**Soccer robot chassis**

**Who needs it and why**
- A school robotics club enters a junior soccer league. Its pupils build the chassis with the school's plain machines, then add battery, kicker and shell themselves.
- Four chassis a year.

**League and field**
- The robot must stand inside a cylinder 220 mm across and 220 mm high.
- The complete robot weighs at most 2.4 kg. The later parts take 1 kg of that, with their centre 50 mm above the floor.
- The ball is 74 mm across and may enter the robot's front outline by at most 30 mm.
- The field is carpeted, with joints up to 2 mm high and walls 140 mm high.

**What it must do**
- Drive in any direction without turning first, at 0.5 m/s.
- Start and stop at 2.5 m/s² without wheelspin or tipping.
- Offer a powered turning output at the front for the pupils' kicker: 1.5 N m in short bursts.
- Measure the distance to the walls on all four sides.
- Run from an 11.1 V battery pack, with one switch that cuts drives and electronics.

**Use and care**
- Indoors, 15 to 30 °C, with motors that get warm.
- A pupil's hand may lean on the top with 100 N.
- A wheel can be changed between matches with one hand tool, without opening the robot.
- Space and fixing holes for one more circuit board of about 65 × 85 mm.

**Cost**
- Aim: at most €350 per chassis for material and bought parts, with any tooling spread over the four.

## Design

**What 2.4 kg leaves me**

The later parts take 1 kg, so the chassis may weigh 1.4 kg. I plan to ramp the drives at 3 m/s², a little above the brief, which asks 2.4 × 3 = 7.2 N from the wheels.

The layout choice is three drives or four. A fourth gearmotor weighs 121 g and its wheel with hub about 40 g, which would put the robot near 2.56 kg. It would also cost another motor, and four wheels do not all touch an uneven field. Three drives at 120° it is: one at the rear, two at the front.

In a sideways start the rear wheel carries two thirds of the force: 4.8 N × 20 mm = 0.096 N m on a 40 mm wheel. The 37 mm gearmotor I choose is rated 0.12 N m and stalls at 0.38. With its 30:1 gearbox it runs 291 rpm free, or 0.61 m/s at the rim. A 50:1 gearbox would run 175 rpm and 0.37 m/s, which is too slow. The wheels are bought double omniwheels, whose two staggered rows of barrel rollers make an unbroken rim.

**Two storeys**

The wheel centres lie 91 mm from the middle, and the wheel bosses reach 105.7 mm. The three drive motors then come within 20 mm of the centre, so a kicker motor with a 59 mm can has no room beside them. The height limit is generous, so the kicker goes above, with its axis at 76 mm. The can's underside is at 58 mm, 4 mm above the highest clamp nuts.

Another drive gearmotor would be the cheap choice for the kicker, but it stalls at 0.38 N m and the brief asks 1.5. A 540-size motor with a 30:1 gearbox and hardened gears gives 2 N m at stall.

**Clamps that are also the frame**

The drive gearboxes have threaded holes in their faces, so a bracket plate is the obvious mount. With countersunk screws it would fit the 4.75 mm between gearbox face and rollers, but it needs a bent foot for each motor, and the top deck still needs posts. I clamp the 37 mm drum instead, between a saddle and a cap.

The clamps then become the frame. The rear cap grows into an upright that reaches the top deck, and the kicker's clamp does the same at the front. Four M4 rods hold both decks and squeeze those two clamps. The two front drives get short caps on M4 × 50 screws. All halves are 64 mm wide and, but for the saddles' lips, 10 mm thick. Their screws are 50 mm apart, so one hole pattern suits them all.

Each saddle has a lip that stops the gearbox's face. The shaft's boss lies in a keyhole in that lip, so motor torque does not rely on friction. The lip clears the rollers by 1.25 mm.

The kicker's gearbox is open, with three posts between two plates. Its two lower posts stand just above the legs of an H-shaped stop, routed from the same 10 mm acrylic. Two M3 × 20 screws hold the stop to the front upright.

**Why acrylic, and how hard it may be squeezed**

At four a year within €350, no mould pays. The decks are routed from 4 mm acrylic sheet, and the blocks are routed and then drilled on edge. Aluminium 2 mm thick is the rival for the decks: 187 g for a plain disc against 165 g. It cannot hold an M4 countersink 2.35 mm deep, and it would short a loose motor lead.

Acrylic crazes from about 7 MPa, so each M4 is set to only 150 N. Under a 9 mm washer that is 150 / 41.5 mm² = 3.6 MPa. Acrylic also creeps, and over 20 K it moves about 0.1 mm against the rods. Three disc springs under each rod nut absorb this; I estimate the load then changes by 42 N. A gap of 0.8 mm between clamp halves keeps the squeeze on the motor.

**Floor, ball and walls**

The lower deck's underside is 4 mm above the floor, twice the joint height. The saddles need 5.5 mm of material under each drum, so their bellies dip through steps in the deck and end flush with its underside. The deck's front has a recess 30 mm deep, cut to a 75 mm arc.

I use four infrared rangers. Standing on the top deck they would have part of their optics above the 140 mm wall, so they hang below it. Each emitter is then at 112 mm, and the front lens block stays 13 mm above the ball. Each ranger hangs by its ear on a pin, pushed down by a foam pad. The rear one looks through a window in the rear upright.

**Current and wires**

With everything blocked, the kicker draws 14 A and the wheels 3 × 3.5 A × 65 % duty, 21 A in all. A miniature toggle carries 3 A, so it only turns on a transistor, which feeds motors and logic behind a 20 A fuse. The bridges sit under the 82 × 66 mm controller board.

The four motor pairs stay loose with tinned ends for bench work. To run, the tinned tips are cut off, since solder creeps in a screw clamp, and the pairs go up through the top deck into one eight-pole screw plug. The ranger and switch ribbons share one keyed ten-pin plug beside it.

**Putting it together**

Rods and screws go up through the lower deck, which then lies flat and keeps them in. Saddles follow, then the motors, each lowered and pushed outward into its keyhole. Caps and uprights come next, the front one with the kicker's stop already on it. Kicker motor and its cap follow, then the top deck with its rangers and switch already fitted. Each rod nut goes half a turn past finger tight. Wheels and controller come last. To change a drive motor, I undo these steps as far as its clamp.

**Check against the brief**

The model that follows still lacks the changes I ask for under mass, kicker output, wall sensing and hand load. All of them hold up its release.

- Size: met. 211.5 mm across the wheel bosses and 147 mm high, where 220 mm is allowed for each, once the loose leads are plugged in.
- Mass: to be tested, since it is at the limit. My estimate is 1.4 kg plus 1 kg, with no margin. The drawn parts come to 1.26 kg, with 10 g for the kicker's stop and its screws, which leaves 0.14 kg for leads and the board's components. The posts at the rim, the smaller windows and the metal strips on the kicker's stop come on top, so as much must be saved elsewhere. It must be weighed before the shell is made.
- Ball: missed for now. The deck recess is 30 mm deep, but the ball stops on the bare kicker shaft about 32 mm in. The pupils' kicker must stop it earlier.
- Field joints: to be tested. The deck clears them with 4 mm, but a wheel that slides sideways must climb a 2 mm edge on rollers only 11 mm across.
- Speed in any direction: to be tested. Free speed is 0.61 m/s sideways and 0.70 forward. At 0.5 m/s sideways the rear motor has 0.068 N m left for drag.
- Starts and stops: to be tested on carpet. 2.5 m/s² needs 0.08 N m, which the motor gives up to 0.48 m/s. With a friction of 0.8 I expect grip to 3.4 m/s² and tipping from 7.3.
- Kicker output: to be tested. The motor gives 2 N m. Friction alone would hold its can with 2 × 0.2 × 300 N × 17.9 mm = 2.1 N m, and with about 1.5 after a 20 K drop. The stop takes the missing 0.5 N m: one post of the gearbox then presses on it with 0.5 N m / 14.1 mm = 35 N. Even the whole 2 N m would make 142 N. The round post touches the flat leg only along a strip, by my estimate 0.11 mm wide at 35 N and 0.22 mm at 142 N. That is 35 / (0.11 × 7.8) = 41 MPa and 142 / (0.22 × 7.8) = 83 MPa. It is pressure and lasts only for a burst, but it lies far above the 7 MPa from which acrylic crazes, so each leg must be cut lower and faced with a metal strip that spreads the load. Then the legs must be checked for dents and crazes after repeated stalls.
- Wall sensing: missed close to a wall, to be tested elsewhere. All four sides are covered, with the optics below 140 mm. But this kind of ranger misreads closer than about 100 mm, and the front lens lies only 27 mm inside the rim, so it misreads within 73 mm of a wall. All four need a type that reads from 27 mm and still reaches the 800 that these are rated for; whether one suits the deck, the three-core ribbons and the budget is open.
- Supply and switch: to be tested with a pack. The switch cuts both by design, but four blocked motors draw 21 A through a 20 A fuse. The controller ends a kicker stall, which leaves 7 A. The fuse never blows at that, so the controller also reads each drive motor's current on a shunt. It cuts a motor that stays above 1.5 A for 1 s, and waits 10 s before it tries again; the rated 0.12 N m takes about 1.1 A. In that second 7.2 V × 3.5 A × 1 s = 25 J go into 9 g of copper, which warms by 7 K. A motor blocked at low speed can stay below the limit, with up to 1.5² × 2.06 Ω = 4.6 W; how warm that makes it must be tested too.
- Temperature: to be tested. By my estimate the rods keep 108 N after a 20 K drop. The short clamp screws have no springs, so they may slacken as the acrylic cools and creeps, and need retightening.
- Hand load: missed near the rim and on the narrow strip by the left ranger, to be tested elsewhere. On the left, 90 mm from the middle, 100 N act 58 mm outside the uprights that carry the top deck. That is 100 × 58 × 6 / (127 × 4²) = 17 MPa, even if all 127 mm that the windows leave there share them. The strip sees an estimated 41 MPa and crazes from 7, so the windows beside it must shrink; a bending sum across the pin's groove must show how far, and at what mass. Over one wheel that stands on its outer rollers, 108 N × 30.3 mm = 3.3 N m tilts the gearbox. That is more than the clamp's preload resists, so the keyhole's shoulders must help; the stress in them has to be worked out before release. At the rim between two wheels that stand on their inner rollers, the complete robot tips at about 23.5 N × 42 / 63 = 16 N, until the lower deck's rim lands on the floor 4 mm below. Of 100 N, 100 − 16 = 84 N then bend that deck 41 mm outside the saddles, which is 84 × 41 × 6 / (132 × 4²) = 9.8 MPa even if its full width of 132 mm shares them. Posts between the two rims, clear of the rangers' view, must take the hand straight down; both decks must then be tested with 100 N there. Their number and places have to be worked out, since none can stand in the wheel notches or the ball recess, and the top deck must bridge those gaps.
- Wheel change: met, with one 1.5 mm key, which reaches the grub screw from outside through a 2.2 mm hole in the wheel.
- Extra board: met, with holes 58 × 76 mm apart on the left. The far corner of a 65 × 85 mm board then lies 100 mm from the middle, inside the deck's 105.
- Cost: not costed. Three drives, sheet acrylic, and bought motors and wheels serve it, but all material, bought parts and tooling must still be priced against the €350.
- School's machines: not shown. The rear upright needs two 4.5 mm holes drilled 90 mm deep on edge, with 2.75 mm of acrylic on either side. A trial piece must show that the school's drill stays that straight.

Two places need watching. The front upright has only 3.6 mm between the kicker's seat and the opening below it. Whether that bridge bears the clamp's 300 N below 7 MPa isn't worked out yet; if not, the opening must shrink. And a drum well under 37 mm would bear on the crown of its cap alone and bend it, so I measure each gearbox first.

design.py (build123d, millimetres) builds the pieces and their assembly, and ends with product, the parts list, where each made piece names the folder of its shop programs. Its other words: bodies: what moves as one, the first standing still; joins: how the copies of a body hold; joints: a tree, each at 0 in the pose drawn; flexible: thin and springy; couples: gears, screws, belts and cables; rolls: how it runs on the floor; cables: drawn only; order: each copy with the way it comes from, and how far; show: about six seconds of the product at work; along: threaded on before the wire is fixed; carries: the load of its use; yearly: how many are made in a year; spec: the ratings, loads, sizes and flows of such a product; drives: what moves each axis; tools: tool points with their payload. Part 1 of 2:

FILE: design.py
"""The chassis of a three-omniwheel soccer robot. +y is forward, toward the ball recess."""
from math import acos, atan2, cos, degrees, dist, pi, radians, sin, sqrt, tan

from build123d import *


# Decks
DECK_D, DECK_T, GROUND = 210, 4, 4
DECK_GAP = 110
LOWER_TOP = GROUND + DECK_T
UPPER_UNDER = LOWER_TOP + DECK_GAP
UPPER_TOP = UPPER_UNDER + DECK_T
CORNER_R = 2
NOTCH_W = 45
STEP_W, STEP_DEPTH = 35, 10.5  # in each notch's floor, for the saddle's belly
RECESS_D, RECESS_DEPTH = 75, 30
WELL_D, WELL_FRONT = 85, 26
SPARE_R, SPARE_BEARINGS = 90, (2, -58, -122, 178)
# Windows of the top deck, as x0, y0, x1, y1
WINDOWS = [(-73, -44, -28, 20), (-17, -44, -10, 16), (18, -49, 61, -24), (-82, 44, -24, 53), (-30, 70, 30, 81), (57, 44, 71, 51)]
HOOK_WINDOW = [(12, 33), (12, -7), (17, -7), (17, 12), (34, 12), (34, -7), (71, -7), (71, 33)]
# Hole patterns of the top deck for later boards, as centre and pitches
SPARE_PATTERNS = [((-51, -13), (58, 76)), ((0, -76), (71, 30)), ((0, 72), (71, 30))]

# Screws: clearance hole, and 90 degree countersink for ISO 10642
M3_HOLE, M3_SINK, M4_HOLE, M4_SINK = 3.4, 7.2, 4.5, 9.2
M3_HEAD, M4_HEAD = 6.72, 8.96
# Acrylic crazes from 7 MPa. Each M4 is set to 150 N, which is 3.2 MPa under its cone and 3.6 under its washer; M3 to 0.1 N m (6 MPa).
# The standoff screws are set with a thread lock for plastics, so that the standoffs stay when the board is unscrewed
ROD_L, CLAMP_SCREW_L = 125, 50
NUT_H, THIN_NUT_H, NUT_POCKET_AF, NUT_POCKET_R = 3.2, 2.2, 7.4, 1.25  # a thin nut, locked on each rod as its head, is captive in the deck
WASHER_D, WASHER_HOLE, WASHER_T = 9, 4.3, 0.8  # under each nut
# Three disc springs in series under each rod's nut, which is set half a turn past finger tight. Acrylic moves 0.11 mm
# against the rods in 20 K, and the 150 N then change by 42
DISC_D, DISC_HOLE, DISC_T, DISC_FREE, DISC_FITTED, DISCS = 8, 4.2, 0.4, 0.6, 0.5, 3
LEAD_IN = 0.4
DRILL_CONE = 0.5 / tan(radians(118 / 2))  # a drill's point, in diameters

# Saddles, caps and uprights
BLOCK_W, BLOCK_T, SCREW_PITCH = 64, 10, 50
# The gap between the halves stays open on an undersize or warm motor, so that the screws always squeeze it
CLAMP_GAP = 0.8
CAP_H = 23
BELLY_R, BELLY_BLEND = 24, 16  # under the gearbox the saddle reaches down to the deck's underside, and bears 4.5 MPa
# Behind the wheel each saddle has a lip. The gearbox's face stops on it, and the shaft's boss lies in its keyhole, which clocks
# the motor to 0.7 degrees, takes its reaction (66 N at peak torque) and keeps it from tipping until the cap is on
LIP_W, LIP_OUT, LIP_TOP, KEYHOLE_D, THROAT_W = 21, 5, -2, 12.2, 8.6
DIP_L, DIP_R, DIP_DEPTH = 13, 3.5, 1.5  # in the kicker cap's top, clear of a standoff screw's head
CLAMP_R = 72.5  # outer face of each clamp, and floor of its wheel notch
FRONT_Y = 44.5  # front face of the front upright
SIGHT_W, SIGHT_H, SIGHT_R, SIGHT_Z = 22, 41, 5, 95.5  # its roof is 1 mm above the rear ranger's emitter
GUIDE_D, GUIDE_Z = 26, 41.5
RELIEF_W, RELIEF_L, RELIEF_OFF, RELIEF_ANGLE = 5.8, 29, 0.3, 30  # bevels up from the front upright's foot, which pass the two front motors
# The kicker's stop, drawn about the motor's axis. The gearbox's two lower posts stand 0.1 mm above its legs, and take what the
# clamp's friction doesn't hold. Its back is rebated for the gearbox's plate
STOP_OUTLINE = [(-24, -36), (-13.5, -36), (-13.5, -21), (13.5, -21), (13.5, -36), (24, -36),
                (24, -10), (10, -10), (10, -17), (-10, -17), (-10, -10), (-24, -10)]
STOP_REBATE, STOP_REBATE_FROM, STOP_SCREWS, STOP_SCREW_L = 2.2, -19, [(-18, -22), (18, -22)], 20

# Axes: bearing from +x, and the angle at which each wheel stands
BEARINGS = {"rear": -90, "right": 30, "left": 150}
WHEEL_TURNS = {"rear": 3, "right": 20, "left": 38}
WHEEL_D, WHEEL_R = 40, 91
SHAFT_DROP = 8
MOTOR_Z = WHEEL_D / 2 + SHAFT_DROP
FACE_R = 74
KICKER_Z = 76
PAYLOAD_Z = 50  # the common centre of battery, kicker and shell

# Gearmotors: 37 mm spur gearbox, six M3 on a 31 mm circle, 6 mm D shaft
DRUM_D, DRUM_L, DRUM_WALL, DRUM_FRONT, FACE_RING = 37, 22, 1.2, 3.5, 31
FACE_RECESS_D, FACE_RECESS = 26, 0.5
SHAFT_D, SHAFT_FLAT, FLAT_L = 6, 5.5, 12
BOSS_D, BUSH_D, RING_D, RING_T = 12, 9, 8, 0.45
POST_BEARINGS, POST_RING, POST_D = (90, 210, 330), 32.6, 3.5
COVER_SCREW_D, COVER_HEAD_D, COVER_HEAD_H = 2, 3.8, 1.4
PLATE_T = 2
PLAY = 0.05
# Three spur stages, 3 x 3 x 3.33 = 30:1
MODULE, SHIFT, BACKLASH, PRESSURE = 0.4, 0.3, 0.06, 20
STAGES = [(11, 33), (12, 36), (12, 40)]
GEAR_ROOM, LEVELS = 13, [(0.6, 3.6), (4.2, 7.4), (8, 12.95)]
AXLE_D, SLEEVE_D, LAST_STAGE_ANGLE = 2, 3.2, 43
# Per motor: gearbox length, boss, shaft's end, can, end cap, rear boss, tag circle; inside, armature and spindle
DRIVE = dict(box=DRUM_L, boss=6, shaft=21, can_d=33, can_l=28, cap=2, hub=(10, 2.5), tags=22, core=(22, 11), spindle=2)
KICKER = dict(box=GEAR_ROOM + 2 * PLATE_T, boss=8.5, shaft=24.5, can_d=35.8, can_l=59, cap=3.5, hub=(13, 3.5), tags=28, core=(23, 30), spindle=3)
CAN_WALL, AIR_GAP, MAGNET_ARC, CORE_SETBACK, COIL_END = 1, 0.5, 130, 6, 3
COMMUTATOR_D, COMMUTATOR_L = 7, 5
TAG_W, TAG_T, TAG_L = 3, 0.5, 4
VENT_AT, VENT_W, VENT_H = 49.5, 6, 15
LANCE_AT, LANCE_L, LANCE_H = 19, 13, 11
DIMPLE_D, DIMPLE_DEPTH, DIMPLE_PITCH = 2.5, 1, 19  # in the end caps
CAPACITOR_D, CAPACITOR_T, CAPACITOR_AT, LEG_D, LEG_PITCH = 5.5, 2.2, (-6, 5.5), 0.6, 2.5  # across each drive motor's tags

# Omniwheels: two staggered rows of barrel rollers, each on a pin that is pressed into its fork
ROLLER_D, ROLLER_L, ROLLER_END_PLAY, ROLLER_GAP = 11, 16, 0.3, 0.5
ROLLER_EDGE_R, SEAM_W, SEAM_DEPTH = 0.6, 0.4, 0.15
# Each tyre is moulded on an acetal core, whose bore runs on the pin and whose collars bear on the forks:
# with 8 N on the wheel and 6 N of drive it drags 0.6 N sideways
CORE_D, CORE_RIB_D, CORE_RIB_L, COLLAR_D, COLLAR_L = 4.4, 6.4, 6, 3.4, 0.2
ROLLER_AT = (WHEEL_D - ROLLER_D) / 2
ROW_Z, ROLLERS_A_ROW = 6.75, 4
PIN_D, PIN_L, ROLLER_BORE = 2, 20, 2.1
FORK_T = 1.7
FRAME_D, FRAME_W, FRAME_EDGE_R, WEB_D, WEB_T = 38.6, 22, 4.2, 36.6, 3
FRAME_BOSS_D, FRAME_BOSS_Z = 15.4, 14.5
# Hub: knurled, and pressed into the wheel's D bore up to its flange. Its flat drives the wheel, and brings the grub screw,
# which lies within the hub and bears on the shaft's flat, under the wheel's hole for the key
HUB_FLAT, HUB_FLAT_FROM, MOUTH_D, MOUTH_L = 5.5, 2.5, 12.4, 2
HUB_D, HUB_PRESS, HUB_L, HUB_FLANGE_D, HUB_FLANGE_T = 12, 0.09, 22.5, 14, 1
HUB_SEAT_L, HUB_KNURL, HUB_NOSE_D = 16, (10, 15), 9.4
FRAME_SEAT_L, FRAME_NOSE_D = 17, 10
HUB_BORE, HUB_BORE_L, HUB_DRILL, HUB_DRILL_L, HUB_DIMPLE_D = 6.03, 16, 5.8, 16.8, 3
HUB_Z = FACE_R + DRIVE["boss"] + PLAY + RING_T - WHEEL_R
GRUB_D, GRUB_L, KEY_HOLE, GRUB_Z = 3, 3, 2.2, -3  # set with thread lock

# Infrared rangers, Sharp GP2D12 outline: ears 37 mm apart
RANGER_L, RANGER_W, RANGER_BASE, RANGER_DEEP, LENS_W = 29.5, 13, 6.3, 13.5, 8.4
EAR_PITCH, EAR_W, EAR_T, EAR_HOLE = 37, 7.5, 1.5, 3.2
SOCKET_L, SOCKET_OUT, SOCKET_H, RANGER_PCB_T = 10, 6, 4.8, 1.2
# JST PH plugs, at both ends of the ribbons: the widths are what they have beyond their row of pins
PLUG_L, PLUG_W, PLUG_H, PLUG_IN, PLUG_KEY, PLUG_PRESS, PLUG_PITCH = 6.85, 2.8, 3.4, 4.5, 3, 0.04, 2
FLANGE_T, FLANGE_W, FLANGE_H, SOCKET_W = 1.2, 3.8, 4.5, 3.9
RANGER_PINS = 3
# Each hangs by its ear on a pin. A foam pad pushes it down, and takes up 0.4 mm of scatter either way. With the ranger lifted,
# the pin slides in along the groove, and drops into a seat that keeps it there, flush with the deck
EAR_SLOT_L, EAR_SLOT_W, GROOVE_W, GROOVE_DEPTH = 9, 1.6, 3.4, 1.4
HANGER_D, HANGER_L, PIN_SEAT_W = 2, 5, 2.1
PAD_W, PAD_T, PAD_AT = 3, 2, 2.5  # squeezed to 1.35
EAR_Z, HANGER_Z = UPPER_TOP - EAR_HOLE / 2, UPPER_TOP - HANGER_D / 2
# Bearing of each ranger, its ear's distance from the centre, and the ends of the groove for its pin
RANGERS = [(-90, 39, 25, 44), (0, 23.5, 16, 35), (90, 65, 56, 71),
           (180, 23.5, 22, 29)]  # this groove leaves 3 mm of its strip whole, which then bears 100 N on the ear at 41 MPa

# Main switch: a miniature toggle in the top deck, 10 mm inside the rim, with its lever upright and free all round
SWITCH_AT, SWITCH_HOLE = (72, 62), 6.2
SWITCH_CASE, SWITCH_BUSH_D, SWITCH_BUSH_L, SWITCH_NUT_AF, SWITCH_NUT_H = (13.2, 7.9, 9.7), 6, 9, 8, 2
LEVER_PIVOT, LEVER_L, LEVER_BALL_D, LEVER_ROOT_D, LEVER_TIP_D, LEVER_TILT = 6.9, 11.1, 4.3, 2, 3, 12.5
SWITCH_WASHER_D, SWITCH_WASHER_HOLE, SWITCH_WASHER_T = 12, 6.4, 1.6
SWITCH_COVER_T, LUG, LUGS_X = 0.6, (0.8, 2, 4.2), (-4.7, 0)

# Controller
BOARD_L, BOARD_W, BOARD_T, BOARD_AT, BOARD_PITCH, BOARD_HOLE = 82, 66, 1.6, (40, 12), (74, 58), 3.2
STANDOFF_D, STANDOFF_L = 6, 12
BOARD_Z = UPPER_TOP + STANDOFF_L
# Connectors, from the board's middle. Box headers: x, y, turn, pins in a row
BOX_HEADERS = {"J3": (-22.7, -28.3, 90, 5), "J4": (0, -28.3, 90, 5), "J5": (-19.5, 23, -90, 7), "J6": (7.7, 23, -90, 5),
               "J7": (-35.6, 4.5, 0, 5), "J8": (-35.6, -14.5, 0, 3), "J9": (13.7, 4.5, 180, 5), "J10": (13.7, -14.5, 180, 3)}
SERIAL_HEADERS = {"J11": (16.5, -29.3), "J12": (27.8, -29.3)}
PITCH, POST_W, POST_PRESS, POST_HOLE = 2.54, 0.64, 0.03, 1.19
HEADER_BASE, HEADER_W, HEADER_H, HEADER_WALL = 3.3, 5.8, 11, 1  # Molex KK 254, four pins
BOX_L, BOX_W, BOX_H, BOX_WALL, BOX_KEY, BOX_HOLE = 20.3, 8.9, 9, 1.2, 4.1, 1  # IDC 2 x 5
JACK_AT, TRIMMER_AT = (27.5, 19), (-22.4, 14.5)
SUPPLY_AT, SUPPLY_PITCH, SUPPLY_HOLE = (-37.5, 20.4), 5.4, 1.75
# At the front edge, on top: one JST PH header for the rangers and the main switch
LOOM_AT, LOOM_PINS, LOOM_HOLE, LOOM_POST, LOOM_BACK, LOOM_MOUTH = (-21.5, 30), 10, 0.75, 0.5, 1.35, 6.25
# At the front edge, underneath: a pluggable screw terminal of 3.81 mm pitch for the four motors
TERMINAL_AT, POLES_OUT, POLE_PITCH, TERMINAL_HOLE, TERMINAL_POST = (8, 29.8), 8, 3.81, 1.2, 0.8
TERMINAL_W, TERMINAL_H, TERMINAL_BACK, TERMINAL_MOUTH, TERMINAL_WALL = 31.9, 7.25, 1.2, 8, 0.9
NOSE_L, NOSE_KEY, GRIP_L, GRIP_H, WIRE_HOLE, POLE_SCREW_D = 7, 1.5, 9, 11.1, (7, 2.8, 3.4), 3

UP = (Align.CENTER, Align.CENTER, Align.MIN)
DOWN = (Align.CENTER, Align.CENTER, Align.MAX)
ALONG = (Align.MIN, Align.CENTER, Align.CENTER)


def polar(r, angle, about=(0, 0)):
    return about[0] + r * cos(radians(angle)), about[1] + r * sin(radians(angle))


def grid(centre, pitch):
    return [(centre[0] + i * pitch[0] / 2, centre[1] + j * pitch[1] / 2) for j in (-1, 1) for i in (-1, 1)]


def facing(bearing, r, z):
    """A frame r from the centre and z high, whose z points outward and whose y points up."""
    return Location(Plane((*polar(r, bearing), z), x_dir=(*polar(1, bearing + 90), 0), z_dir=(*polar(1, bearing), 0)))


def screw_pair(bearing, face):
    return [polar(s * SCREW_PITCH / 2, bearing + 90, polar(face - BLOCK_T / 2, bearing)) for s in (-1, 1)]


RODS = screw_pair(BEARINGS["rear"], CLAMP_R) + screw_pair(90, FRONT_Y)
CLAMP_SCREWS = screw_pair(BEARINGS["right"], CLAMP_R) + screw_pair(BEARINGS["left"], CLAMP_R)
LOWER_HOLES = CLAMP_SCREWS + [polar(SPARE_R, a) for a in SPARE_BEARINGS]
STANDOFFS = grid(BOARD_AT, BOARD_PITCH)
UPPER_HOLES = STANDOFFS + [p for pattern in SPARE_PATTERNS for p in grid(*pattern)]


# ---------------------------------------------------------------- acrylic pieces
def lower_deck_outline():
    with BuildSketch() as outline:
        Circle(DECK_D / 2)
        with PolarLocations(CLAMP_R, len(BEARINGS), BEARINGS["rear"]):
            RectangleRounded(DECK_D / 2, NOTCH_W, CORNER_R, align=(Align.MIN, Align.CENTER), mode=Mode.SUBTRACT)
            RectangleRounded(2 * STEP_DEPTH, STEP_W, CORNER_R, mode=Mode.SUBTRACT)
        with Locations((0, DECK_D / 2 - RECESS_DEPTH + RECESS_D / 2)):
            Circle(RECESS_D / 2, mode=Mode.SUBTRACT)
        fillet([v for v in outline.vertices() if abs(dist((0, 0), (v.X, v.Y)) - DECK_D / 2) < 0.01 and abs(v.Y) > 0.01], CORNER_R / 2)
    return outline.sketch


def lower_deck_well():
    with BuildSketch() as well:
        Circle(WELL_D / 2)
        split(bisect_by=Plane.XZ.offset(-WELL_FRONT))
        fillet(well.vertices().group_by(Axis.Y)[-1], CORNER_R)
    return well.sketch


def nut_pocket():
    with BuildSketch() as pocket:
        RegularPolygon(NUT_POCKET_AF / 2, 6, major_radius=False, rotation=30)
        fillet(pocket.vertices(), NUT_POCKET_R)
    return pocket.sketch


def make_lower_deck():
    outline, well, pocket = lower_deck_outline(), lower_deck_well(), nut_pocket()
    with BuildPart() as deck:
        extrude(outline, DECK_T)
        extrude(well, DECK_T, mode=Mode.SUBTRACT)
        with BuildSketch(), Locations(*RODS):
            add(pocket)
        extrude(amount=THIN_NUT_H, mode=Mode.SUBTRACT)
        with Locations(*RODS):
            Hole(M4_HOLE / 2)
        with Locations(*[Pos(x, y) * Rot(180, 0, 0) for x, y in LOWER_HOLES]):
            CounterSinkHole(M4_HOLE / 2, M4_SINK / 2, counter_sink_angle=90)
    return deck.part


def top_deck_windows():
    with BuildSketch() as windows:
        Polygon(*HOOK_WINDOW, align=None)
        fillet(windows.vertices(), CORNER_R)
        for x0, y0, x1, y1 in WINDOWS:
            with Locations((x0, y0)):
                RectangleRounded(x1 - x0, y1 - y0, CORNER_R, align=Align.MIN)
    return windows.sketch


def ear_slots():
    with BuildSketch() as slots:
        for bearing, ear, _, _ in RANGERS:
            with Locations(polar(ear, bearing)):
                SlotOverall(EAR_SLOT_L, EAR_SLOT_W, rotation=bearing + 90)
    return slots.sketch


def pin_grooves():
    with BuildSketch() as grooves:
        for bearing, _, near, far in RANGERS:
            with Locations(polar((near + far) / 2, bearing)):
                SlotCenterToCenter(far - near, GROOVE_W, rotation=bearing)
    return grooves.sketch


def pin_seats():
    with BuildSketch() as seats:
        for bearing, ear, _, _ in RANGERS:
            with Locations(polar(ear, bearing)):
                SlotOverall(HANGER_L + HANGER_D, PIN_SEAT_W, rotation=bearing)
    return seats.sketch


def make_top_deck():
    windows, slots, grooves, seats = top_deck_windows(), ear_slots(), pin_grooves(), pin_seats()
    with BuildPart() as deck:
        Cylinder(DECK_D / 2, DECK_T, align=UP)
        extrude(windows, DECK_T, mode=Mode.SUBTRACT)
        extrude(slots, DECK_T, mode=Mode.SUBTRACT)
        extrude(Pos(0, 0, DECK_T) * grooves, -GROOVE_DEPTH, mode=Mode.SUBTRACT)
        extrude(Pos(0, 0, DECK_T) * seats, -HANGER_D, mode=Mode.SUBTRACT)
        with Locations(*RODS):
            Hole(M4_HOLE / 2)
        with Locations(SWITCH_AT):
            Hole(SWITCH_HOLE / 2)
        with Locations(*[Pos(x, y) * Rot(180, 0, 0) for x, y in UPPER_HOLES]):
            CounterSinkHole(M3_HOLE / 2, M3_SINK / 2, counter_sink_angle=90)
    return deck.part


def has_belly(y0):
    return -BELLY_R < y0 < 0


def block_blank(y0, y1):
    """Half of a motor clamp without its seat, from y0 to y1 above the motor's axis."""
    with BuildSketch() as blank:
        if has_belly(y0):
            Circle(BELLY_R)
            Rectangle(BLOCK_W, -2 * y0, mode=Mode.SUBTRACT)
            split(bisect_by=Plane.XZ)
        with Locations((0, y0)):
            Rectangle(BLOCK_W, y1 - y0, align=(Align.CENTER, Align.MIN))
        if has_belly(y0):
            fillet([v for v in blank.vertices() if abs(v.Y - y0) < 0.01 and abs(v.X) < BELLY_R], BELLY_BLEND)
    return blank.sketch


def block_outline(y0, y1, seat, dip=False):
    blank = block_blank(y0, y1)
    with BuildSketch() as outline:
        add(blank)
        Circle(seat / 2, mode=Mode.SUBTRACT)
        chamfer([v for v in outline.vertices() if abs(v.X) < seat / 2 + 0.01 and abs(v.Y) < CLAMP_GAP], LEAD_IN)
        if dip:
            with Locations((0, y1 + DIP_R - DIP_DEPTH)):
                SlotCenterToCenter(DIP_L, 2 * DIP_R, mode=Mode.SUBTRACT)
    return outline.sketch


def lip_outline():
    with BuildSketch() as lip:
        with Locations((0, LIP_TOP)):
            RectangleRounded(LIP_W, BELLY_R + LIP_OUT, CORNER_R, align=(Align.CENTER, Align.MAX))
    return lip.sketch


def keyhole():
    with BuildSketch() as hole:
        with Locations((0, -SHAFT_DROP)):
            Circle(KEYHOLE_D / 2)
        SlotCenterToCenter(SHAFT_DROP, THROAT_W, rotation=90)
    return hole.sketch


def sight_window():
    with BuildSketch() as window:
        with Locations((0, SIGHT_Z - MOTOR_Z)):
            RectangleRounded(SIGHT_W, SIGHT_H, SIGHT_R)
    return window.sketch


def guide_hole():
    with BuildSketch() as hole:
        with Locations((0, GUIDE_Z - KICKER_Z)):
            Circle(GUIDE_D / 2)
    return hole.sketch


# Each block: its lower and upper edge, its seat, and its opening
SADDLE = (LOWER_TOP - MOTOR_Z, -CLAMP_GAP / 2, DRUM_D, None)
CLAMP_CAP = (CLAMP_GAP / 2, CAP_H, DRUM_D, None)
REAR_UPRIGHT = (CLAMP_GAP / 2, UPPER_UNDER - MOTOR_Z, DRUM_D, sight_window)
FRONT_UPRIGHT = (LOWER_TOP - KICKER_Z, -CLAMP_GAP / 2, KICKER["can_d"], guide_hole)
KICKER_CAP = (CLAMP_GAP / 2, UPPER_UNDER - KICKER_Z, KICKER["can_d"], None)


def block(y0, y1, seat, opening, dip=False):
    outline, window = block_outline(y0, y1, seat, dip), opening and opening()
    with BuildPart() as piece:
        extrude(outline, -BLOCK_T)
        if window:
            extrude(window, -BLOCK_T, mode=Mode.SUBTRACT)
        for y, turn in ((y0, 90), (y1, -90)):
            with Locations(*[Pos(s * SCREW_PITCH / 2, y, -BLOCK_T / 2) * Rot(turn, 0, 0) for s in (-1, 1)]):
                CounterSinkHole(M4_HOLE / 2, M4_HOLE / 2 + LEAD_IN, y1 - y0, 90)
    return piece.part


def make_saddle():
    clamp, lip, hole = block(*SADDLE), lip_outline() & block_blank(*SADDLE[:2]), keyhole()
    with BuildPart() as saddle:
        add(clamp)
        extrude(lip, LIP_OUT, dir=(0, 0, 1))
        Cylinder(DRUM_D / 2, FACE_R - CLAMP_R, align=UP, mode=Mode.SUBTRACT)
        extrude(hole, LIP_OUT, dir=(0, 0, 1), mode=Mode.SUBTRACT)
    return saddle.part


def make_clamp_cap():
    return block(*CLAMP_CAP)


def make_rear_upright():
    return block(*REAR_UPRIGHT)


def make_front_upright():
    blank, reach = block(*FRONT_UPRIGHT), RELIEF_W + RELIEF_OFF
    with BuildPart() as upright:
        add(blank)
        for x in (-BLOCK_W / 2 - RELIEF_OFF, BLOCK_W / 2 + RELIEF_OFF):
            for r, depth in ((reach, 0), (RELIEF_OFF / 2, (reach - RELIEF_OFF / 2) * tan(radians(RELIEF_ANGLE)))):
                with BuildSketch(Plane.XY.offset(depth - BLOCK_T)):
                    with Locations((x, LOWER_TOP + RELIEF_L / 2 - KICKER_Z)):
                        SlotCenterToCenter(RELIEF_L, 2 * r, rotation=90)
            loft(ruled=True, mode=Mode.SUBTRACT)
        with Locations(*STOP_SCREWS):  # tapped M3
            Hole(3 / 2)
    return upright.part


def make_kicker_cap():
    return block(*KICKER_CAP, dip=True)


def make_kicker_stop():
    with BuildPart() as stop:
        with BuildSketch() as outline:
            Polygon(*STOP_OUTLINE, align=None)
            fillet(outline.vertices(), CORNER_R)
        extrude(amount=BLOCK_T)
        with Locations((0, STOP_REBATE_FROM)):
            Box(BLOCK_W, BLOCK_W, STOP_REBATE, align=(Align.CENTER, Align.MIN, Align.MIN), mode=Mode.SUBTRACT)
        with Locations(*[(x, y, BLOCK_T) for x, y in STOP_SCREWS]):
            CounterSinkHole(M3_HOLE / 2, M3_SINK / 2, counter_sink_angle=90)
    return stop.part


# ---------------------------------------------------------------- omniwheel, bought whole, and its hub
def barrel(along):
    """A roller's radius at that distance from its middle: its outline is the wheel's own circle."""
    return sqrt((WHEEL_D / 2) ** 2 - along**2) - ROLLER_AT


# Side (1 is outward) and angle of each roller; the rows are half a pitch apart
ROLLER_PITCH = 360 / ROLLERS_A_ROW
ROLLERS = [(side, (k + (side < 0) / 2) * ROLLER_PITCH) for side in (1, -1) for k in range(ROLLERS_A_ROW)]
POCKET_HALF = ROLLER_L / 2 + ROLLER_END_PLAY
FORK_HALF = POCKET_HALF + FORK_T


def roller_place(side, angle):
    return Rot(0, 0, angle) * Pos(ROLLER_AT, 0, side * ROW_Z) * Rot(-90, 0, 0)


def roller_pocket():
    """The room of a roller that lies along y at the origin; it is open toward +x and +z."""
    end, middle = barrel(POCKET_HALF) + ROLLER_GAP, barrel(0) + ROLLER_GAP
    with BuildSketch() as lens:
        with BuildLine():
            ThreePointArc((-end, -POCKET_HALF), (-middle, 0), (-end, POCKET_HALF))
            Polyline((-end, POCKET_HALF), (0, POCKET_HALF), (0, -POCKET_HALF), (-end, -POCKET_HALF))
        make_face()
    with BuildPart() as pocket:
        Box(ROLLER_D, 2 * POCKET_HALF, ROLLER_D, align=(Align.MIN, Align.CENTER, Align.MIN))
        extrude(lens.sketch, ROLLER_D, dir=(0, 0, 1))
        extrude(Rot(0, -90, 0) * lens.sketch, ROLLER_D, dir=(1, 0, 0))
        revolve(Rot(0, -90, 0) * lens.sketch, Axis.Y, 90)
    return pocket.part


def make_wheel_frame():
    pocket, seat, half = roller_pocket(), HUB_Z + HUB_FLANGE_T, FRAME_W / 2
    floor = seat + FRAME_SEAT_L
    with BuildPart() as frame:
        with BuildSketch(Plane.XZ) as section:
            Polygon((HUB_D / 2, seat + MOUTH_L), (MOUTH_D / 2, seat + MOUTH_L - LEAD_IN), (MOUTH_D / 2, seat), (FRAME_BOSS_D / 2, seat),
                    (FRAME_BOSS_D / 2 + half + seat, -half), (FRAME_D / 2, -half),
                    (FRAME_D / 2, -ROW_Z + 1), (WEB_D / 2, -WEB_T / 2), (WEB_D / 2, WEB_T / 2), (FRAME_D / 2, ROW_Z - 1), (FRAME_D / 2, half),
                    (FRAME_BOSS_D / 2, half), (FRAME_BOSS_D / 2, FRAME_BOSS_Z), (FRAME_NOSE_D / 2, FRAME_BOSS_Z),
                    (FRAME_NOSE_D / 2, floor), (HUB_D / 2, floor), align=None)
            fillet([v for v in section.vertices().group_by(Axis.X)[-1] if abs(v.Y) > ROW_Z], FRAME_EDGE_R)
            fillet(section.vertices().group_by(Axis.Y)[-1].sort_by(Axis.X)[-1], 2 * LEAD_IN)
            chamfer(section.vertices().sort_by_distance((FRAME_NOSE_D / 2, FRAME_BOSS_Z, 0))[0], LEAD_IN)
        revolve(axis=Axis.Z)
        with Locations((0, -HUB_FLAT, seat + MOUTH_L)):
            Box(HUB_D / 2, HUB_D / 2 - HUB_FLAT, FRAME_SEAT_L - MOUTH_L, align=(Align.CENTER, Align.MAX, Align.MIN))
        for side, angle in ROLLERS:
            with Locations(Rot(0, 0, angle) * Rot(90 - 90 * side, 0, 0) * Pos(ROLLER_AT, 0, ROW_Z)):
                add(pocket, mode=Mode.SUBTRACT)
            with BuildSketch(Plane.XY.offset(side * WEB_T / 2)):  # the V between two forks
                with Locations(Rot(0, 0, angle) * Pos(FORK_HALF, FORK_HALF)):
                    Rectangle(ROLLER_D, ROLLER_D, align=Align.MIN)
            extrude(amount=side * half, mode=Mode.SUBTRACT)
        with Locations(*[roller_place(*roller) for roller in ROLLERS]):
            Cylinder(PIN_D / 2, PIN_L + 2 * FORK_T, mode=Mode.SUBTRACT)
        with Locations(Pos(0, 0, GRUB_Z) * Rot(-90, 0, 0)):
            Cylinder(KEY_HOLE / 2, WHEEL_D / 2, align=UP, mode=Mode.SUBTRACT)
    return frame.part


def make_roller():
    half = ROLLER_L / 2
    with BuildPart() as roller:
        with BuildSketch(Plane.XZ) as section:
            with BuildLine():
                ThreePointArc((barrel(half), -half), (barrel(0), 0), (barrel(half), half))
                Polyline((barrel(half), half), (CORE_D / 2, half), (CORE_D / 2, -half), (barrel(half), -half))
            make_face()
            fillet(section.vertices().group_by(Axis.X)[-1], ROLLER_EDGE_R)
            with Locations((barrel(0), 0)):
                Rectangle(2 * SEAM_DEPTH, SEAM_W, mode=Mode.SUBTRACT)
        revolve(axis=Axis.Z)
        Cylinder(CORE_RIB_D / 2, CORE_RIB_L, mode=Mode.SUBTRACT)
    return roller.part


def make_roller_core():
    with BuildPart() as core:
        Cylinder(CORE_D / 2, ROLLER_L)
        Cylinder(CORE_RIB_D / 2, CORE_RIB_L)
        Cylinder(COLLAR_D / 2, ROLLER_L + 2 * COLLAR_L)
        Hole(ROLLER_BORE / 2)
    return core.part


def make_wheel_hub():
    with BuildPart() as hub:
        Cylinder((HUB_D + HUB_PRESS) / 2, HUB_SEAT_L, align=UP)
        chamfer(hub.edges().filter_by(GeomType.CIRCLE).sort_by(Axis.Z)[-1], LEAD_IN)
        Cylinder(HUB_NOSE_D / 2, HUB_L, align=UP)
        Cylinder(HUB_FLANGE_D / 2, HUB_FLANGE_T, align=UP)
        chamfer(hub.edges().filter_by(GeomType.CIRCLE).sort_by(Axis.Z)[-1], LEAD_IN)
        with Locations(Rot(180, 0, 0)):
            CounterSinkHole(HUB_BORE / 2, HUB_BORE / 2 + LEAD_IN, HUB_BORE_L, 90)
            Hole(HUB_DRILL / 2, HUB_DRILL_L)
        with Locations((0, 0, HUB_DRILL_L)):
            Cone(HUB_DRILL / 2, 0, DRILL_CONE * HUB_DRILL, align=UP, mode=Mode.SUBTRACT)
        with Locations((0, 0, HUB_L)):
            Cone(0, HUB_DIMPLE_D / 2, HUB_DIMPLE_D / 2, align=DOWN, mode=Mode.SUBTRACT)
        with Locations(Pos(0, 0, GRUB_Z - HUB_Z) * Rot(-90, 0, 0)):
            Cylinder(GRUB_D / 2, HUB_D, align=UP, mode=Mode.SUBTRACT)
        with Locations((0, -HUB_FLAT, HUB_FLAT_FROM)):
            Box(HUB_D, HUB_D, HUB_L, align=(Align.CENTER, Align.MAX, Align.MIN), mode=Mode.SUBTRACT)
    return hub.part


# ---------------------------------------------------------------- gearmotors, bought whole
# The gearbox's face lies on z = 0 and the can's axis on z. Gears have their origin on the back plate.
def gear_centres():
    spans = [MODULE * sum(stage) / 2 for stage in STAGES]
    output = (0, -SHAFT_DROP)
    second = polar(spans[2], LAST_STAGE_ANGLE, output)
    r = dist((0, 0), second)
    apart = acos((spans[0] ** 2 + r**2 - spans[1] ** 2) / (2 * spans[0] * r))
    return [(0, 0), polar(spans[0], degrees(atan2(second[1], second[0]) + apart)), second, output]


CENTRES = gear_centres()


def gear_turns(output):
    """The angles of rotor, first gear, second gear and output at which their teeth mesh."""
    turns = [output]
    for (pinion, wheel), a, b in reversed(list(zip(STAGES, CENTRES, CENTRES[1:]))):
        line = degrees(atan2(a[1] - b[1], a[0] - b[0]))
        turns.insert(0, line + 180 + 180 / pinion - (turns[0] - line) * wheel / pinion)
    return turns


def gear_outline(teeth, shift):
    pitch, angle = MODULE * teeth / 2, radians(PRESSURE)
    base, root, tip = pitch * cos(angle), pitch - MODULE * (1.25 - shift), pitch + MODULE * (1 + shift)
    thick = (MODULE * (pi / 2 + 2 * shift * tan(angle)) - BACKLASH / 2) / (2 * pitch) + tan(angle) - angle

    def flank(r):
        roll = acos(min(base / r, 1))
        return degrees(thick - tan(roll) + roll)

    with BuildSketch() as outline:
        with BuildLine():
            for k in range(teeth):
                at, step = k * 360 / teeth, 360 / teeth
                for s in (-1, 1):
                    ThreePointArc(*[polar(r, at + s * flank(r)) for r in (root, pitch, tip)])
                Line(polar(tip, at - flank(tip)), polar(tip, at + flank(tip)))
                Line(polar(root, at + flank(root)), polar(root, at + step - flank(root)))
        make_face()
    return outline.sketch


def compound_gear(stage):
    wheel, pinion = gear_outline(STAGES[stage][1], -SHIFT), gear_outline(STAGES[stage + 1][0], SHIFT)
    (low, high), top = LEVELS[stage], LEVELS[stage + 1][1]
    with BuildPart() as gear:
        with Locations((0, 0, PLAY)):
            Cylinder(SLEEVE_D / 2, GEAR_ROOM - 2 * PLAY, align=UP)
        extrude(Pos(0, 0, low) * wheel, high - low, dir=(0, 0, 1))
        extrude(Pos(0, 0, high) * pinion, top - high, dir=(0, 0, 1))
        Hole((AXLE_D + PLAY) / 2)
    return gear.part


def make_first_gear():
    return compound_gear(0)


def make_second_gear():
    return compound_gear(1)


def make_gear_axle():
    with BuildPart() as axle:
        with Locations((0, 0, -PLATE_T)):
            Cylinder(AXLE_D / 2, GEAR_ROOM + 2 * PLATE_T, align=UP)
    return axle.part


def make_output_shaft(m):
    wheel, (low, high), face = gear_outline(STAGES[2][1], -SHIFT), LEVELS[2], m["box"] - PLATE_T
    with BuildPart() as shaft:
        extrude(Pos(0, 0, low) * wheel, high - low, dir=(0, 0, 1))
        with Locations((0, 0, high)):
            Cylinder(SHAFT_D / 2, face + m["shaft"] - high, align=UP)
        chamfer(shaft.edges().filter_by(GeomType.CIRCLE).sort_by(Axis.Z)[-1], LEAD_IN)
        with Locations((0, 0, face + m["boss"] + PLAY)):
            Cylinder(RING_D / 2, RING_T, align=UP)  # retaining ring
        with Locations((0, SHAFT_FLAT, face + m["shaft"])):
            Box(SHAFT_D, SHAFT_D, FLAT_L, align=DOWN, mode=Mode.SUBTRACT)
    return shaft.part


def make_output_bush(m):
    with BuildPart() as bush:
        Cylinder(BOSS_D / 2, m["boss"], align=UP)
        chamfer(bush.edges().filter_by(GeomType.CIRCLE).sort_by(Axis.Z)[-1], LEAD_IN)
        Cylinder(BUSH_D / 2, m["box"] - PLATE_T - GEAR_ROOM, align=DOWN)
        Hole((SHAFT_D + PLAY) / 2)
    return bush.part


def make_gearbox_drum():
    reach = DRUM_L - PLATE_T - GEAR_ROOM
    with BuildPart() as drum:
        Cylinder(DRUM_D / 2, DRUM_L - PLATE_T, align=DOWN)
        chamfer(drum.edges().filter_by(GeomType.CIRCLE).sort_by(Axis.Z)[-1], LEAD_IN)
        with Locations((0, 0, -DRUM_FRONT)):
            Cylinder(DRUM_D / 2 - DRUM_WALL, DRUM_L, align=DOWN, mode=Mode.SUBTRACT)
        Cylinder(FACE_RECESS_D / 2, FACE_RECESS, align=DOWN, mode=Mode.SUBTRACT)
        with Locations(*[(x, y, -DRUM_FRONT) for x, y in CENTRES[1:3]]):
            Cylinder(AXLE_D + PLAY, reach - DRUM_FRONT, align=DOWN)
        with Locations(*[(x, y, PLATE_T - reach) for x, y in CENTRES[1:3]]):
            Cylinder(AXLE_D / 2, reach, align=DOWN, mode=Mode.SUBTRACT)
        with Locations(CENTRES[3]):
            Cylinder(BOSS_D / 2, reach, align=DOWN)
            Hole(BUSH_D / 2)
        with PolarLocations(FACE_RING / 2, 6):
            CounterSinkHole(3 / 2, 3 / 2 + LEAD_IN / 2, DRUM_FRONT - FACE_RECESS, 90)
        with Locations(*[polar(FACE_RING / 2, a) for a in POST_BEARINGS]):
            CounterBoreHole(COVER_SCREW_D / 2, COVER_HEAD_D / 2 + 0.2, COVER_HEAD_H + 0.2)
    return drum.part


def make_cover_screw():
    with BuildPart() as screw:
        Cylinder(COVER_HEAD_D / 2, COVER_HEAD_H, align=UP)
        Cylinder(COVER_SCREW_D / 2, DRUM_L - COVER_HEAD_H - 0.2, align=DOWN)
        with Locations(*[Pos(0, 0, COVER_HEAD_H) * Rot(0, 0, a) for a in (0, 90)]):
            Box(2.2, 0.5, 1, align=DOWN, mode=Mode.SUBTRACT)
    return screw.part


def gear_plate(bore, at, post_ring, post_hole):
    with BuildPart() as plate:
        Cylinder(DRUM_D / 2, PLATE_T, align=DOWN)
        with Locations(at):
            Hole(bore / 2)
        with Locations(*CENTRES[1:3]):
            Hole(AXLE_D / 2)
        with Locations(*[polar(post_ring / 2, a) for a in POST_BEARINGS]):
            Hole(post_hole / 2)
    return plate.part


def make_drive_plate():
    return gear_plate(SHAFT_D, CENTRES[0], FACE_RING, COVER_SCREW_D)


def make_kicker_back_plate():
    return gear_plate(SHAFT_D, CENTRES[0], POST_RING, COVER_SCREW_D)


def make_kicker_front_plate():
    return gear_plate(BUSH_D, CENTRES[3], POST_RING, COVER_SCREW_D)


def make_kicker_post():
    with BuildPart() as post:
        Cylinder(POST_D / 2, GEAR_ROOM, align=UP)
        with Locations((0, 0, -PLATE_T)):
            Cylinder(COVER_SCREW_D / 2, GEAR_ROOM + 2 * PLATE_T, align=UP)
    return post.part


# The motor's pieces have their origin on the front of the can.
def make_can(m):
    with BuildPart() as can:
        Cylinder(m["can_d"] / 2, m["can_l"], align=DOWN)
        fillet(can.edges().filter_by(GeomType.CIRCLE).sort_by(Axis.Z)[-1], CAN_WALL)
        with Locations((0, 0, -CAN_WALL)):
            Cylinder(m["can_d"] / 2 - CAN_WALL, m["can_l"], align=DOWN, mode=Mode.SUBTRACT)
        Cylinder(SHAFT_D / 2, PLATE_T, align=UP)  # front bearing, which pilots in the back plate
        Hole((m["spindle"] + PLAY) / 2)
        if m is KICKER:
            with BuildSketch(Plane.YZ):
                with Locations((0, -VENT_AT)):
                    SlotOverall(VENT_H, VENT_W)
                for s in (-1, 1):  # lances that hold the magnets
                    edge = s * LANCE_H / 2
                    Polygon((edge, -LANCE_AT), (edge - s * 2, -LANCE_AT), (edge - s * 2, -LANCE_AT - 1), (edge - s, -LANCE_AT - 1), (edge - s, 4 - LANCE_AT - LANCE_L),
                            (edge - s * 2.5, -LANCE_AT - LANCE_L), (edge, 4 - LANCE_AT - LANCE_L), align=None)
                with Locations(*[(k * VENT_H / 3, -m["can_l"]) for k in (-1, 0, 1)]):  # crimps
                    RegularPolygon(2, 4)
            extrude(amount=m["can_d"], both=True, mode=Mode.SUBTRACT)
    return can.part


def make_magnet(m):
    inner, outer = m["core"][0] / 2 + AIR_GAP, m["can_d"] / 2 - CAN_WALL
    with BuildPart() as magnet:
        with BuildSketch(Plane.XZ):
            with Locations((inner, 2 - CORE_SETBACK)):
                Rectangle(outer - inner, m["core"][1] + 4, align=(Align.MIN, Align.MAX))
        revolve(axis=Axis.Z, revolution_arc=MAGNET_ARC)
    return magnet.part


def commutator_z(m):
    return CAN_WALL + PLAY + COMMUTATOR_L / 2 - m["can_l"]


def make_end_cap(m):
    with BuildPart() as cap:
        with Locations((0, 0, -m["can_l"])):
            Cylinder(m["can_d"] / 2, m["cap"], align=DOWN)
            fillet(cap.edges().filter_by(GeomType.CIRCLE).sort_by(Axis.Z)[0], CAN_WALL)
            Cylinder(m["can_d"] / 2 - CAN_WALL, CAN_WALL, align=UP)
            Cylinder(m["hub"][0] / 2, m["cap"] + m["hub"][1], align=DOWN)
            chamfer(cap.edges().filter_by(GeomType.CIRCLE).sort_by(Axis.Z)[0], CAN_WALL)
            Hole((m["spindle"] + PLAY) / 2)
            with GridLocations(m["tags"], 0, 2, 1):
                Box(TAG_T, TAG_W, 4 * m["cap"], mode=Mode.SUBTRACT)
        with Locations((0, 0, -m["can_l"] - m["cap"])), GridLocations(0, DIMPLE_PITCH, 1, 2):
            Cylinder(DIMPLE_D / 2, DIMPLE_DEPTH, align=UP, mode=Mode.SUBTRACT)
    return cap.part


def tag_end(m):
    return -m["can_l"] - m["cap"] - TAG_L


def make_brush(m):
    """A solder tag, its arm inside the can, and the brush that lies on the commutator."""
    z = commutator_z(m)
    with BuildPart() as brush:
        with Locations((m["tags"] / 2, 0, tag_end(m))):
            Box(TAG_T, TAG_W, z - tag_end(m), align=UP)
        with Locations((0, 0, z)):
            Box((m["tags"] + TAG_T) / 2, TAG_W, TAG_T, align=(Align.MIN, Align.CENTER, Align.CENTER))
            Box(COMMUTATOR_D, TAG_W, TAG_W, align=(Align.MIN, Align.CENTER, Align.CENTER))
            Cylinder((COMMUTATOR_D + PLAY) / 2, COMMUTATOR_L, mode=Mode.SUBTRACT)
    return brush.part


def make_motor_capacitor():
    """A ceramic disc, whose legs are bent out to lie on the two tags."""
    (x, y), rail = CAPACITOR_AT, (TAG_W + LEG_D) / 2
    with BuildPart() as capacitor:
        with Locations(CAPACITOR_AT):
            Cylinder(CAPACITOR_D / 2, CAPACITOR_T)
        fillet(capacitor.edges().filter_by(GeomType.CIRCLE), CAPACITOR_T / 3)
        for s in (-1, 1):
            with BuildLine() as leg:
                FilletPolyline((x + s * LEG_PITCH / 2, y), (x + s * LEG_PITCH / 2, rail), (s * (DRIVE["tags"] / 2 + TAG_T), rail), radius=LEG_D)
            with BuildSketch(Plane(leg.line @ 0, z_dir=leg.line % 0)):
                Circle(LEG_D / 2)
            sweep(path=leg.line)
    return capacitor.part


def make_rotor(m):
    """Spindle, three-pole armature, commutator and pinion."""
    (d, length), pinion = m["core"], gear_outline(STAGES[0][0], SHIFT)
    back = -m["can_l"] - m["cap"] - m["hub"][1]
    with BuildPart() as rotor:
        with BuildSketch(Plane.XY.offset(-CORE_SETBACK)):
            Circle(d / 2)
            Circle(d / 2 - 1.5, mode=Mode.SUBTRACT)
            with PolarLocations(d / 2, 3, 60):
                Rectangle(4, 2, mode=Mode.SUBTRACT)
            with PolarLocations(0, 3):
                Rectangle(d / 2 - 1, 3, align=(Align.MIN, Align.CENTER))
            Circle(3)
        extrude(amount=-length)
        with Locations((0, 0, back)):
            Cylinder(m["spindle"] / 2, PLATE_T + LEVELS[0][0] - back, align=UP)
        with Locations((0, 0, -CAN_WALL - PLAY)):
            Cylinder(2.5, CORE_SETBACK, align=DOWN)  # thrust collar
        with Locations((0, 0, commutator_z(m))):
            Cylinder(COMMUTATOR_D / 2, COMMUTATOR_L)
        extrude(Pos(0, 0, PLATE_T + LEVELS[0][0]) * pinion, LEVELS[0][1] - LEVELS[0][0], dir=(0, 0, 1))
    return rotor.part


def make_coil(m):
    d, length = m["core"]
    with BuildPart() as coil:
        with BuildSketch(Plane.YZ.offset(3.2)):
            with Locations((0, -CORE_SETBACK - length / 2)):
                RectangleRounded(3 + 2 * 2.5, length + 2 * COIL_END, 2.5)
                Rectangle(3, length, mode=Mode.SUBTRACT)
        extrude(amount=d / 2 - 5.9)
    return coil.part


# ---------------------------------------------------------------- rangers, bought whole
# The ears lie about z = 0 with the upper one's hole on the origin; the lenses look along +z.
SOCKET_MOUTH = Pos(-RANGER_W / 2 - SOCKET_OUT, -EAR_PITCH / 2, (SOCKET_H - EAR_T) / 2)


def make_ranger():
    with BuildPart() as ranger:
        with BuildSketch(Plane.XY.offset(-EAR_T / 2)):
            with Locations((0, -EAR_PITCH / 2)):
                SlotCenterToCenter(EAR_PITCH, EAR_W, rotation=90)
                with GridLocations(0, EAR_PITCH, 1, 2):
                    Circle(EAR_HOLE / 2, mode=Mode.SUBTRACT)
        extrude(amount=EAR_T)
        with Locations((0, -EAR_PITCH / 2, -EAR_T / 2)):
            Box(RANGER_W, RANGER_L, RANGER_BASE, align=UP)
            Box(LENS_W, RANGER_L, RANGER_DEEP, align=UP)
        with Locations((0, -EAR_PITCH / 2, RANGER_DEEP - EAR_T / 2)):
            with Locations((0, 10)):
                Cylinder(3, 2, mode=Mode.SUBTRACT)  # emitter
            with Locations((0, -5)):
                Box(6, 16, 2, mode=Mode.SUBTRACT)  # receiver
    return ranger.part


def make_ranger_board():
    with BuildPart() as board:
        with Locations((0, -EAR_PITCH / 2, -EAR_T / 2)):
            Box(LENS_W, RANGER_L - 2, RANGER_PCB_T, align=DOWN)
            Box(RANGER_W / 2 + SOCKET_OUT, SOCKET_L, RANGER_PCB_T, align=(Align.MAX, Align.CENTER, Align.MAX))
    return board.part


def make_ranger_pad():
    with BuildPart() as pad:
        with Locations((0, (RANGER_L - EAR_PITCH) / 2, PAD_AT)):
            Box(RANGER_W, PAD_T, PAD_W, align=(Align.CENTER, Align.MIN, Align.CENTER))
    return pad.part


def ph_socket(pins, depth):
    """JST PH, keyed. Its mouth lies on the origin, and the plug goes in along x."""
    row = (pins - 1) * PLUG_PITCH
    with BuildPart() as socket:
        Box(depth, row + SOCKET_W, SOCKET_H, align=ALONG)
        Box(PLUG_IN, row + PLUG_W, PLUG_H, align=ALONG, mode=Mode.SUBTRACT)
        with Locations((0, 0, SOCKET_H / 2)):
            Box(PLUG_KEY, row - PLUG_PITCH / 2, 2, align=ALONG, mode=Mode.SUBTRACT)
    return socket.part


def ph_plug(pins):
    row = (pins - 1) * PLUG_PITCH
    with BuildPart() as plug:
        Box(PLUG_L, row + PLUG_W + PLUG_PRESS, PLUG_H + PLUG_PRESS, align=ALONG)
        Box(FLANGE_T, row + FLANGE_W, FLANGE_H, align=ALONG)
        with Locations((0, 0, PLUG_H / 2)):
            Box(PLUG_L - PLUG_IN + PLUG_KEY - 0.2, row - PLUG_PITCH / 2 - 0.2, FLANGE_H - PLUG_H, align=ALONG)
        with GridLocations(0, PLUG_PITCH, 1, pins):
            Box(PLUG_L / 2, 1.4, 2, align=ALONG, mode=Mode.SUBTRACT)
    return plug.part


def make_ranger_socket():
    return ph_socket(RANGER_PINS, SOCKET_OUT)


def make_ranger_plug():
    return ph_plug(RANGER_PINS)


# ---------------------------------------------------------------- main switch, bought whole
# The case's cover, which carries the bush, seats under the deck at z = 0, and the lever swings along x.
def make_main_switch():
    with BuildPart() as switch:
        with Locations((0, 0, -SWITCH_COVER_T)):
            Box(*SWITCH_CASE[:2], SWITCH_CASE[2] - SWITCH_COVER_T, align=DOWN)
        chamfer(switch.edges().group_by(Axis.Z)[0], LEAD_IN)
        with Locations(*[(x, 0, -SWITCH_CASE[2]) for x in LUGS_X]):
            Box(*LUG, align=DOWN)
    return switch.part


def make_switch_bush():
    with BuildPart() as bush:
        Cylinder(SWITCH_BUSH_D / 2, SWITCH_BUSH_L, align=UP)
        chamfer(bush.edges().group_by(Axis.Z)[-1], LEAD_IN)
        Box(*SWITCH_CASE[:2], SWITCH_COVER_T, align=DOWN)
        with Locations((0, 0, LEVER_PIVOT - LEVER_BALL_D / 2 - PLAY)):
            Cylinder(LEVER_BALL_D / 2 + PLAY, SWITCH_BUSH_L, align=UP, mode=Mode.SUBTRACT)
    return bush.part


def make_switch_lever():
    with BuildPart() as lever:
        Sphere(LEVER_BALL_D / 2)
        Cone(LEVER_ROOT_D / 2, LEVER_TIP_D / 2, LEVER_L + LEVER_TIP_D / 2, align=UP)
        fillet(lever.edges().group_by(Axis.Z)[-1], LEVER_TIP_D / 3)
    return lever.part


def make_switch_nut():
    with BuildPart() as nut:
        with BuildSketch():
            RegularPolygon(SWITCH_NUT_AF / 2, 6, major_radius=False)
        extrude(amount=SWITCH_NUT_H)
        Hole(SWITCH_BUSH_D / 2)
    return nut.part


# ---------------------------------------------------------------- controller
def make_controller_board():
    with BuildPart() as board:
        Box(BOARD_L, BOARD_W, BOARD_T, align=UP)
        with GridLocations(*BOARD_PITCH, 2, 2):
            Hole(BOARD_HOLE / 2)
        with Locations(SUPPLY_AT), GridLocations(0, SUPPLY_PITCH, 1, 2):
            Hole(SUPPLY_HOLE / 2)
        with Locations(*SERIAL_HEADERS.values()), GridLocations(PITCH, 0, 4, 1):
            Hole(POST_HOLE / 2)
        with Locations(BOX_HEADERS["J7"][:2]), GridLocations(PITCH, PITCH, 2, 5):
            Hole(BOX_HOLE / 2)
        with Locations(LOOM_AT), GridLocations(PLUG_PITCH, 0, LOOM_PINS, 1):
            Hole(LOOM_HOLE / 2)
        with Locations(TERMINAL_AT), GridLocations(POLE_PITCH, 0, POLES_OUT, 1):
            Hole(TERMINAL_HOLE / 2)
    return board.part


def make_loom_header():
    socket = ph_socket(LOOM_PINS, LOOM_MOUTH + LOOM_BACK)
    with BuildPart() as header:
        add(socket)
        with Locations((LOOM_MOUTH, 0, -SOCKET_H / 2)), GridLocations(0, PLUG_PITCH, 1, LOOM_PINS):
            Box(LOOM_POST, LOOM_POST, 2 * BOARD_T, align=DOWN)
    return header.part


def make_loom_plug():
    return ph_plug(LOOM_PINS)


def terminal_nose(grow):
    """The section of the motor plug's nose, across x; two bevels key it."""
    with BuildSketch(Plane.YZ) as nose:
        with Locations((0, TERMINAL_H / 2)):
            Rectangle(TERMINAL_W - 2 * TERMINAL_WALL + grow, TERMINAL_H - 2 * TERMINAL_WALL + grow)
        chamfer(nose.vertices().group_by(Axis.Y)[0], NOSE_KEY)
    return nose.sketch


def make_motor_header():
    """It stands on z = 0 with its mouth at x = 0, and the plug goes in along x."""
    nose = terminal_nose(0)
    with BuildPart() as header:
        Box(TERMINAL_MOUTH + TERMINAL_BACK, TERMINAL_W, TERMINAL_H, align=(Align.MIN, Align.CENTER, Align.MIN))
        extrude(nose, NOSE_L, dir=(1, 0, 0), mode=Mode.SUBTRACT)
        with Locations((TERMINAL_MOUTH, 0)), GridLocations(0, POLE_PITCH, 1, POLES_OUT):
            Box(TERMINAL_POST, TERMINAL_POST, 2 * BOARD_T, align=DOWN)
    return header.part


def make_motor_plug():
    nose = terminal_nose(PLUG_PRESS)
    with BuildPart() as plug:
        Box(GRIP_L, TERMINAL_W - TERMINAL_WALL, GRIP_H, align=(Align.MAX, Align.CENTER, Align.MIN))
        extrude(nose, NOSE_L, dir=(1, 0, 0))
        chamfer(plug.edges().group_by(Axis.X)[-1], LEAD_IN)
        with GridLocations(0, POLE_PITCH, 1, POLES_OUT):
            with Locations((-GRIP_L, 0, TERMINAL_H / 2)):
                Box(*WIRE_HOLE, align=ALONG, mode=Mode.SUBTRACT)
            with Locations((-GRIP_L / 2, 0, GRIP_H)):
                Hole(POLE_SCREW_D / 2, TERMINAL_WALL)
    return plug.part

def make_serial_header():
    with BuildPart() as header:
        Box(4 * PITCH, HEADER_W, HEADER_BASE, align=UP)
        with BuildSketch(Plane.YZ):  # the wall, with the ramp that locks and keys the plug
            back, inner = HEADER_W / 2, HEADER_W / 2 - HEADER_WALL
            Polygon((inner, 0), (back, 0), (back, HEADER_H), (inner, HEADER_H), (inner - 0.5, HEADER_H - 2), (inner, HEADER_H - 3), align=None)
        extrude(amount=1.6 * PITCH, both=True)
        with GridLocations(PITCH, 0, 4, 1):
            Box(POST_W - POST_PRESS, POST_W - POST_PRESS, HEADER_BASE, align=UP, mode=Mode.SUBTRACT)
            Box(1.2, HEADER_W, 0.6, align=UP, mode=Mode.SUBTRACT)
    return header.part


def make_programmer_header():
    with BuildPart() as header:
        Box(BOX_W, BOX_L, BOX_H, align=UP)
        with Locations((0, 0, PITCH)):
            Box(BOX_W - 2 * BOX_WALL, BOX_L - 2 * BOX_WALL, BOX_H, align=UP, mode=Mode.SUBTRACT)
            Box(BOX_W, BOX_KEY, BOX_H, align=(Align.MAX, Align.CENTER, Align.MIN), mode=Mode.SUBTRACT)
        with Locations((0, 0, -2 * BOARD_T)), GridLocations(PITCH, PITCH, 2, 5):
            Box(POST_W, POST_W, 2 * BOARD_T + BOX_H - 0.5, align=UP)
    return header.part


def make_header_pin():
    with BuildPart() as pin:
        with Locations((0, 0, -2 * BOARD_T)):
            Box(POST_W, POST_W, 2 * BOARD_T + HEADER_H - 0.3, align=UP)
    return pin.part


# ---------------------------------------------------------------- standard parts
def countersunk_screw(d, head, length, key):
    with BuildPart() as screw:
        Cylinder(d / 2, length, align=DOWN)
        chamfer(screw.edges().filter_by(GeomType.CIRCLE).sort_by(Axis.Z)[0], d / 10)
        Cone(d / 2, head / 2, (head - d) / 2, align=DOWN)
        with BuildSketch():
            RegularPolygon(key / 2, 6, major_radius=False)
        extrude(amount=-0.44 * d, mode=Mode.SUBTRACT)
    return screw.part


def make_rod():
    with BuildPart() as rod:
        Cylinder(4 / 2, ROD_L, align=DOWN)
        chamfer(rod.edges().filter_by(GeomType.CIRCLE), LEAD_IN)
    return rod.part


def m4_nut(height):
    with BuildPart() as nut:
        Cylinder(4.05, height, align=UP)
        chamfer(nut.edges().filter_by(GeomType.CIRCLE), 0.45)
        with BuildSketch():
            RegularPolygon(7 / 2, 6, major_radius=False, rotation=30)
        extrude(amount=height, mode=Mode.INTERSECT)
        Hole(4 / 2)
    return nut.part


def plain_washer(d, hole, t):
    with BuildPart() as washer:
        Cylinder(d / 2, t, align=UP)
        Hole(hole / 2)
    return washer.part


def make_disc_spring():
    """Drawn unloaded, about the middle of its height."""
    low, high = -DISC_FREE / 2, DISC_FREE / 2
    with BuildPart() as disc:
        with BuildSketch(Plane.XZ):
            Polygon((DISC_D / 2, low), (DISC_D / 2, low + DISC_T), (DISC_HOLE / 2, high), (DISC_HOLE / 2, high - DISC_T), align=None)
        revolve(axis=Axis.Z)
    return disc.part


def make_board_screw():
    with BuildPart() as screw:
        Cylinder(5.6 / 2, 2.4, align=UP)
        fillet(screw.edges().filter_by(GeomType.CIRCLE).sort_by(Axis.Z)[-1], 1.3)
        Cylinder(3 / 2, 6, align=DOWN)
        with Locations(*[Pos(0, 0, 2.4) * Rot(0, 0, a) for a in (0, 90)]):
            Box(3, 0.7, 1.4, align=DOWN, mode=Mode.SUBTRACT)
    return screw.part


def make_standoff():
    with BuildPart() as standoff:
        Cylinder(STANDOFF_D / 2, STANDOFF_L, align=UP)
        chamfer(standoff.edges().filter_by(GeomType.CIRCLE), 0.3)
        Hole(3 / 2)
    return standoff.part


def make_grub_screw():
    with BuildPart() as screw:
        Cylinder(GRUB_D / 2, GRUB_L, align=DOWN)
        chamfer(screw.edges().filter_by(GeomType.CIRCLE).sort_by(Axis.Z)[0], 0.36)
        with BuildSketch():
            RegularPolygon(1.5 / 2, 6, major_radius=False)
        extrude(amount=-1.2, mode=Mode.SUBTRACT)
    return screw.part


def plain_pin(d, length):
    with BuildPart() as pin:
        Cylinder(d / 2, length, align=UP)
        chamfer(pin.edges().filter_by(GeomType.CIRCLE), d / 10)
    return pin.part


def make_roller_pin():
    return plain_pin(PIN_D, PIN_L)


def make_hanger_pin():
    return plain_pin(HANGER_D, HANGER_L)


# ---------------------------------------------------------------- places
CLAMPS = [facing(a, CLAMP_R, MOTOR_Z) for a in BEARINGS.values()]
FRONT = facing(90, FRONT_Y, KICKER_Z)
FACES = [facing(a, FACE_R, MOTOR_Z) for a in BEARINGS.values()]
KICKER_FACE = FRONT * Pos(0, 0, KICKER["box"])
CANS = [face * Pos(0, 0, -DRUM_L) for face in FACES]
WHEELS = [facing(BEARINGS[side], WHEEL_R, WHEEL_D / 2) * Rot(0, 0, WHEEL_TURNS[side]) for side in BEARINGS]
EARS = [facing(bearing, ear, EAR_Z) for bearing, ear, _, _ in RANGERS]
PLUGS = [ear * SOCKET_MOUTH * Pos(PLUG_IN - PLUG_L) for ear in EARS]
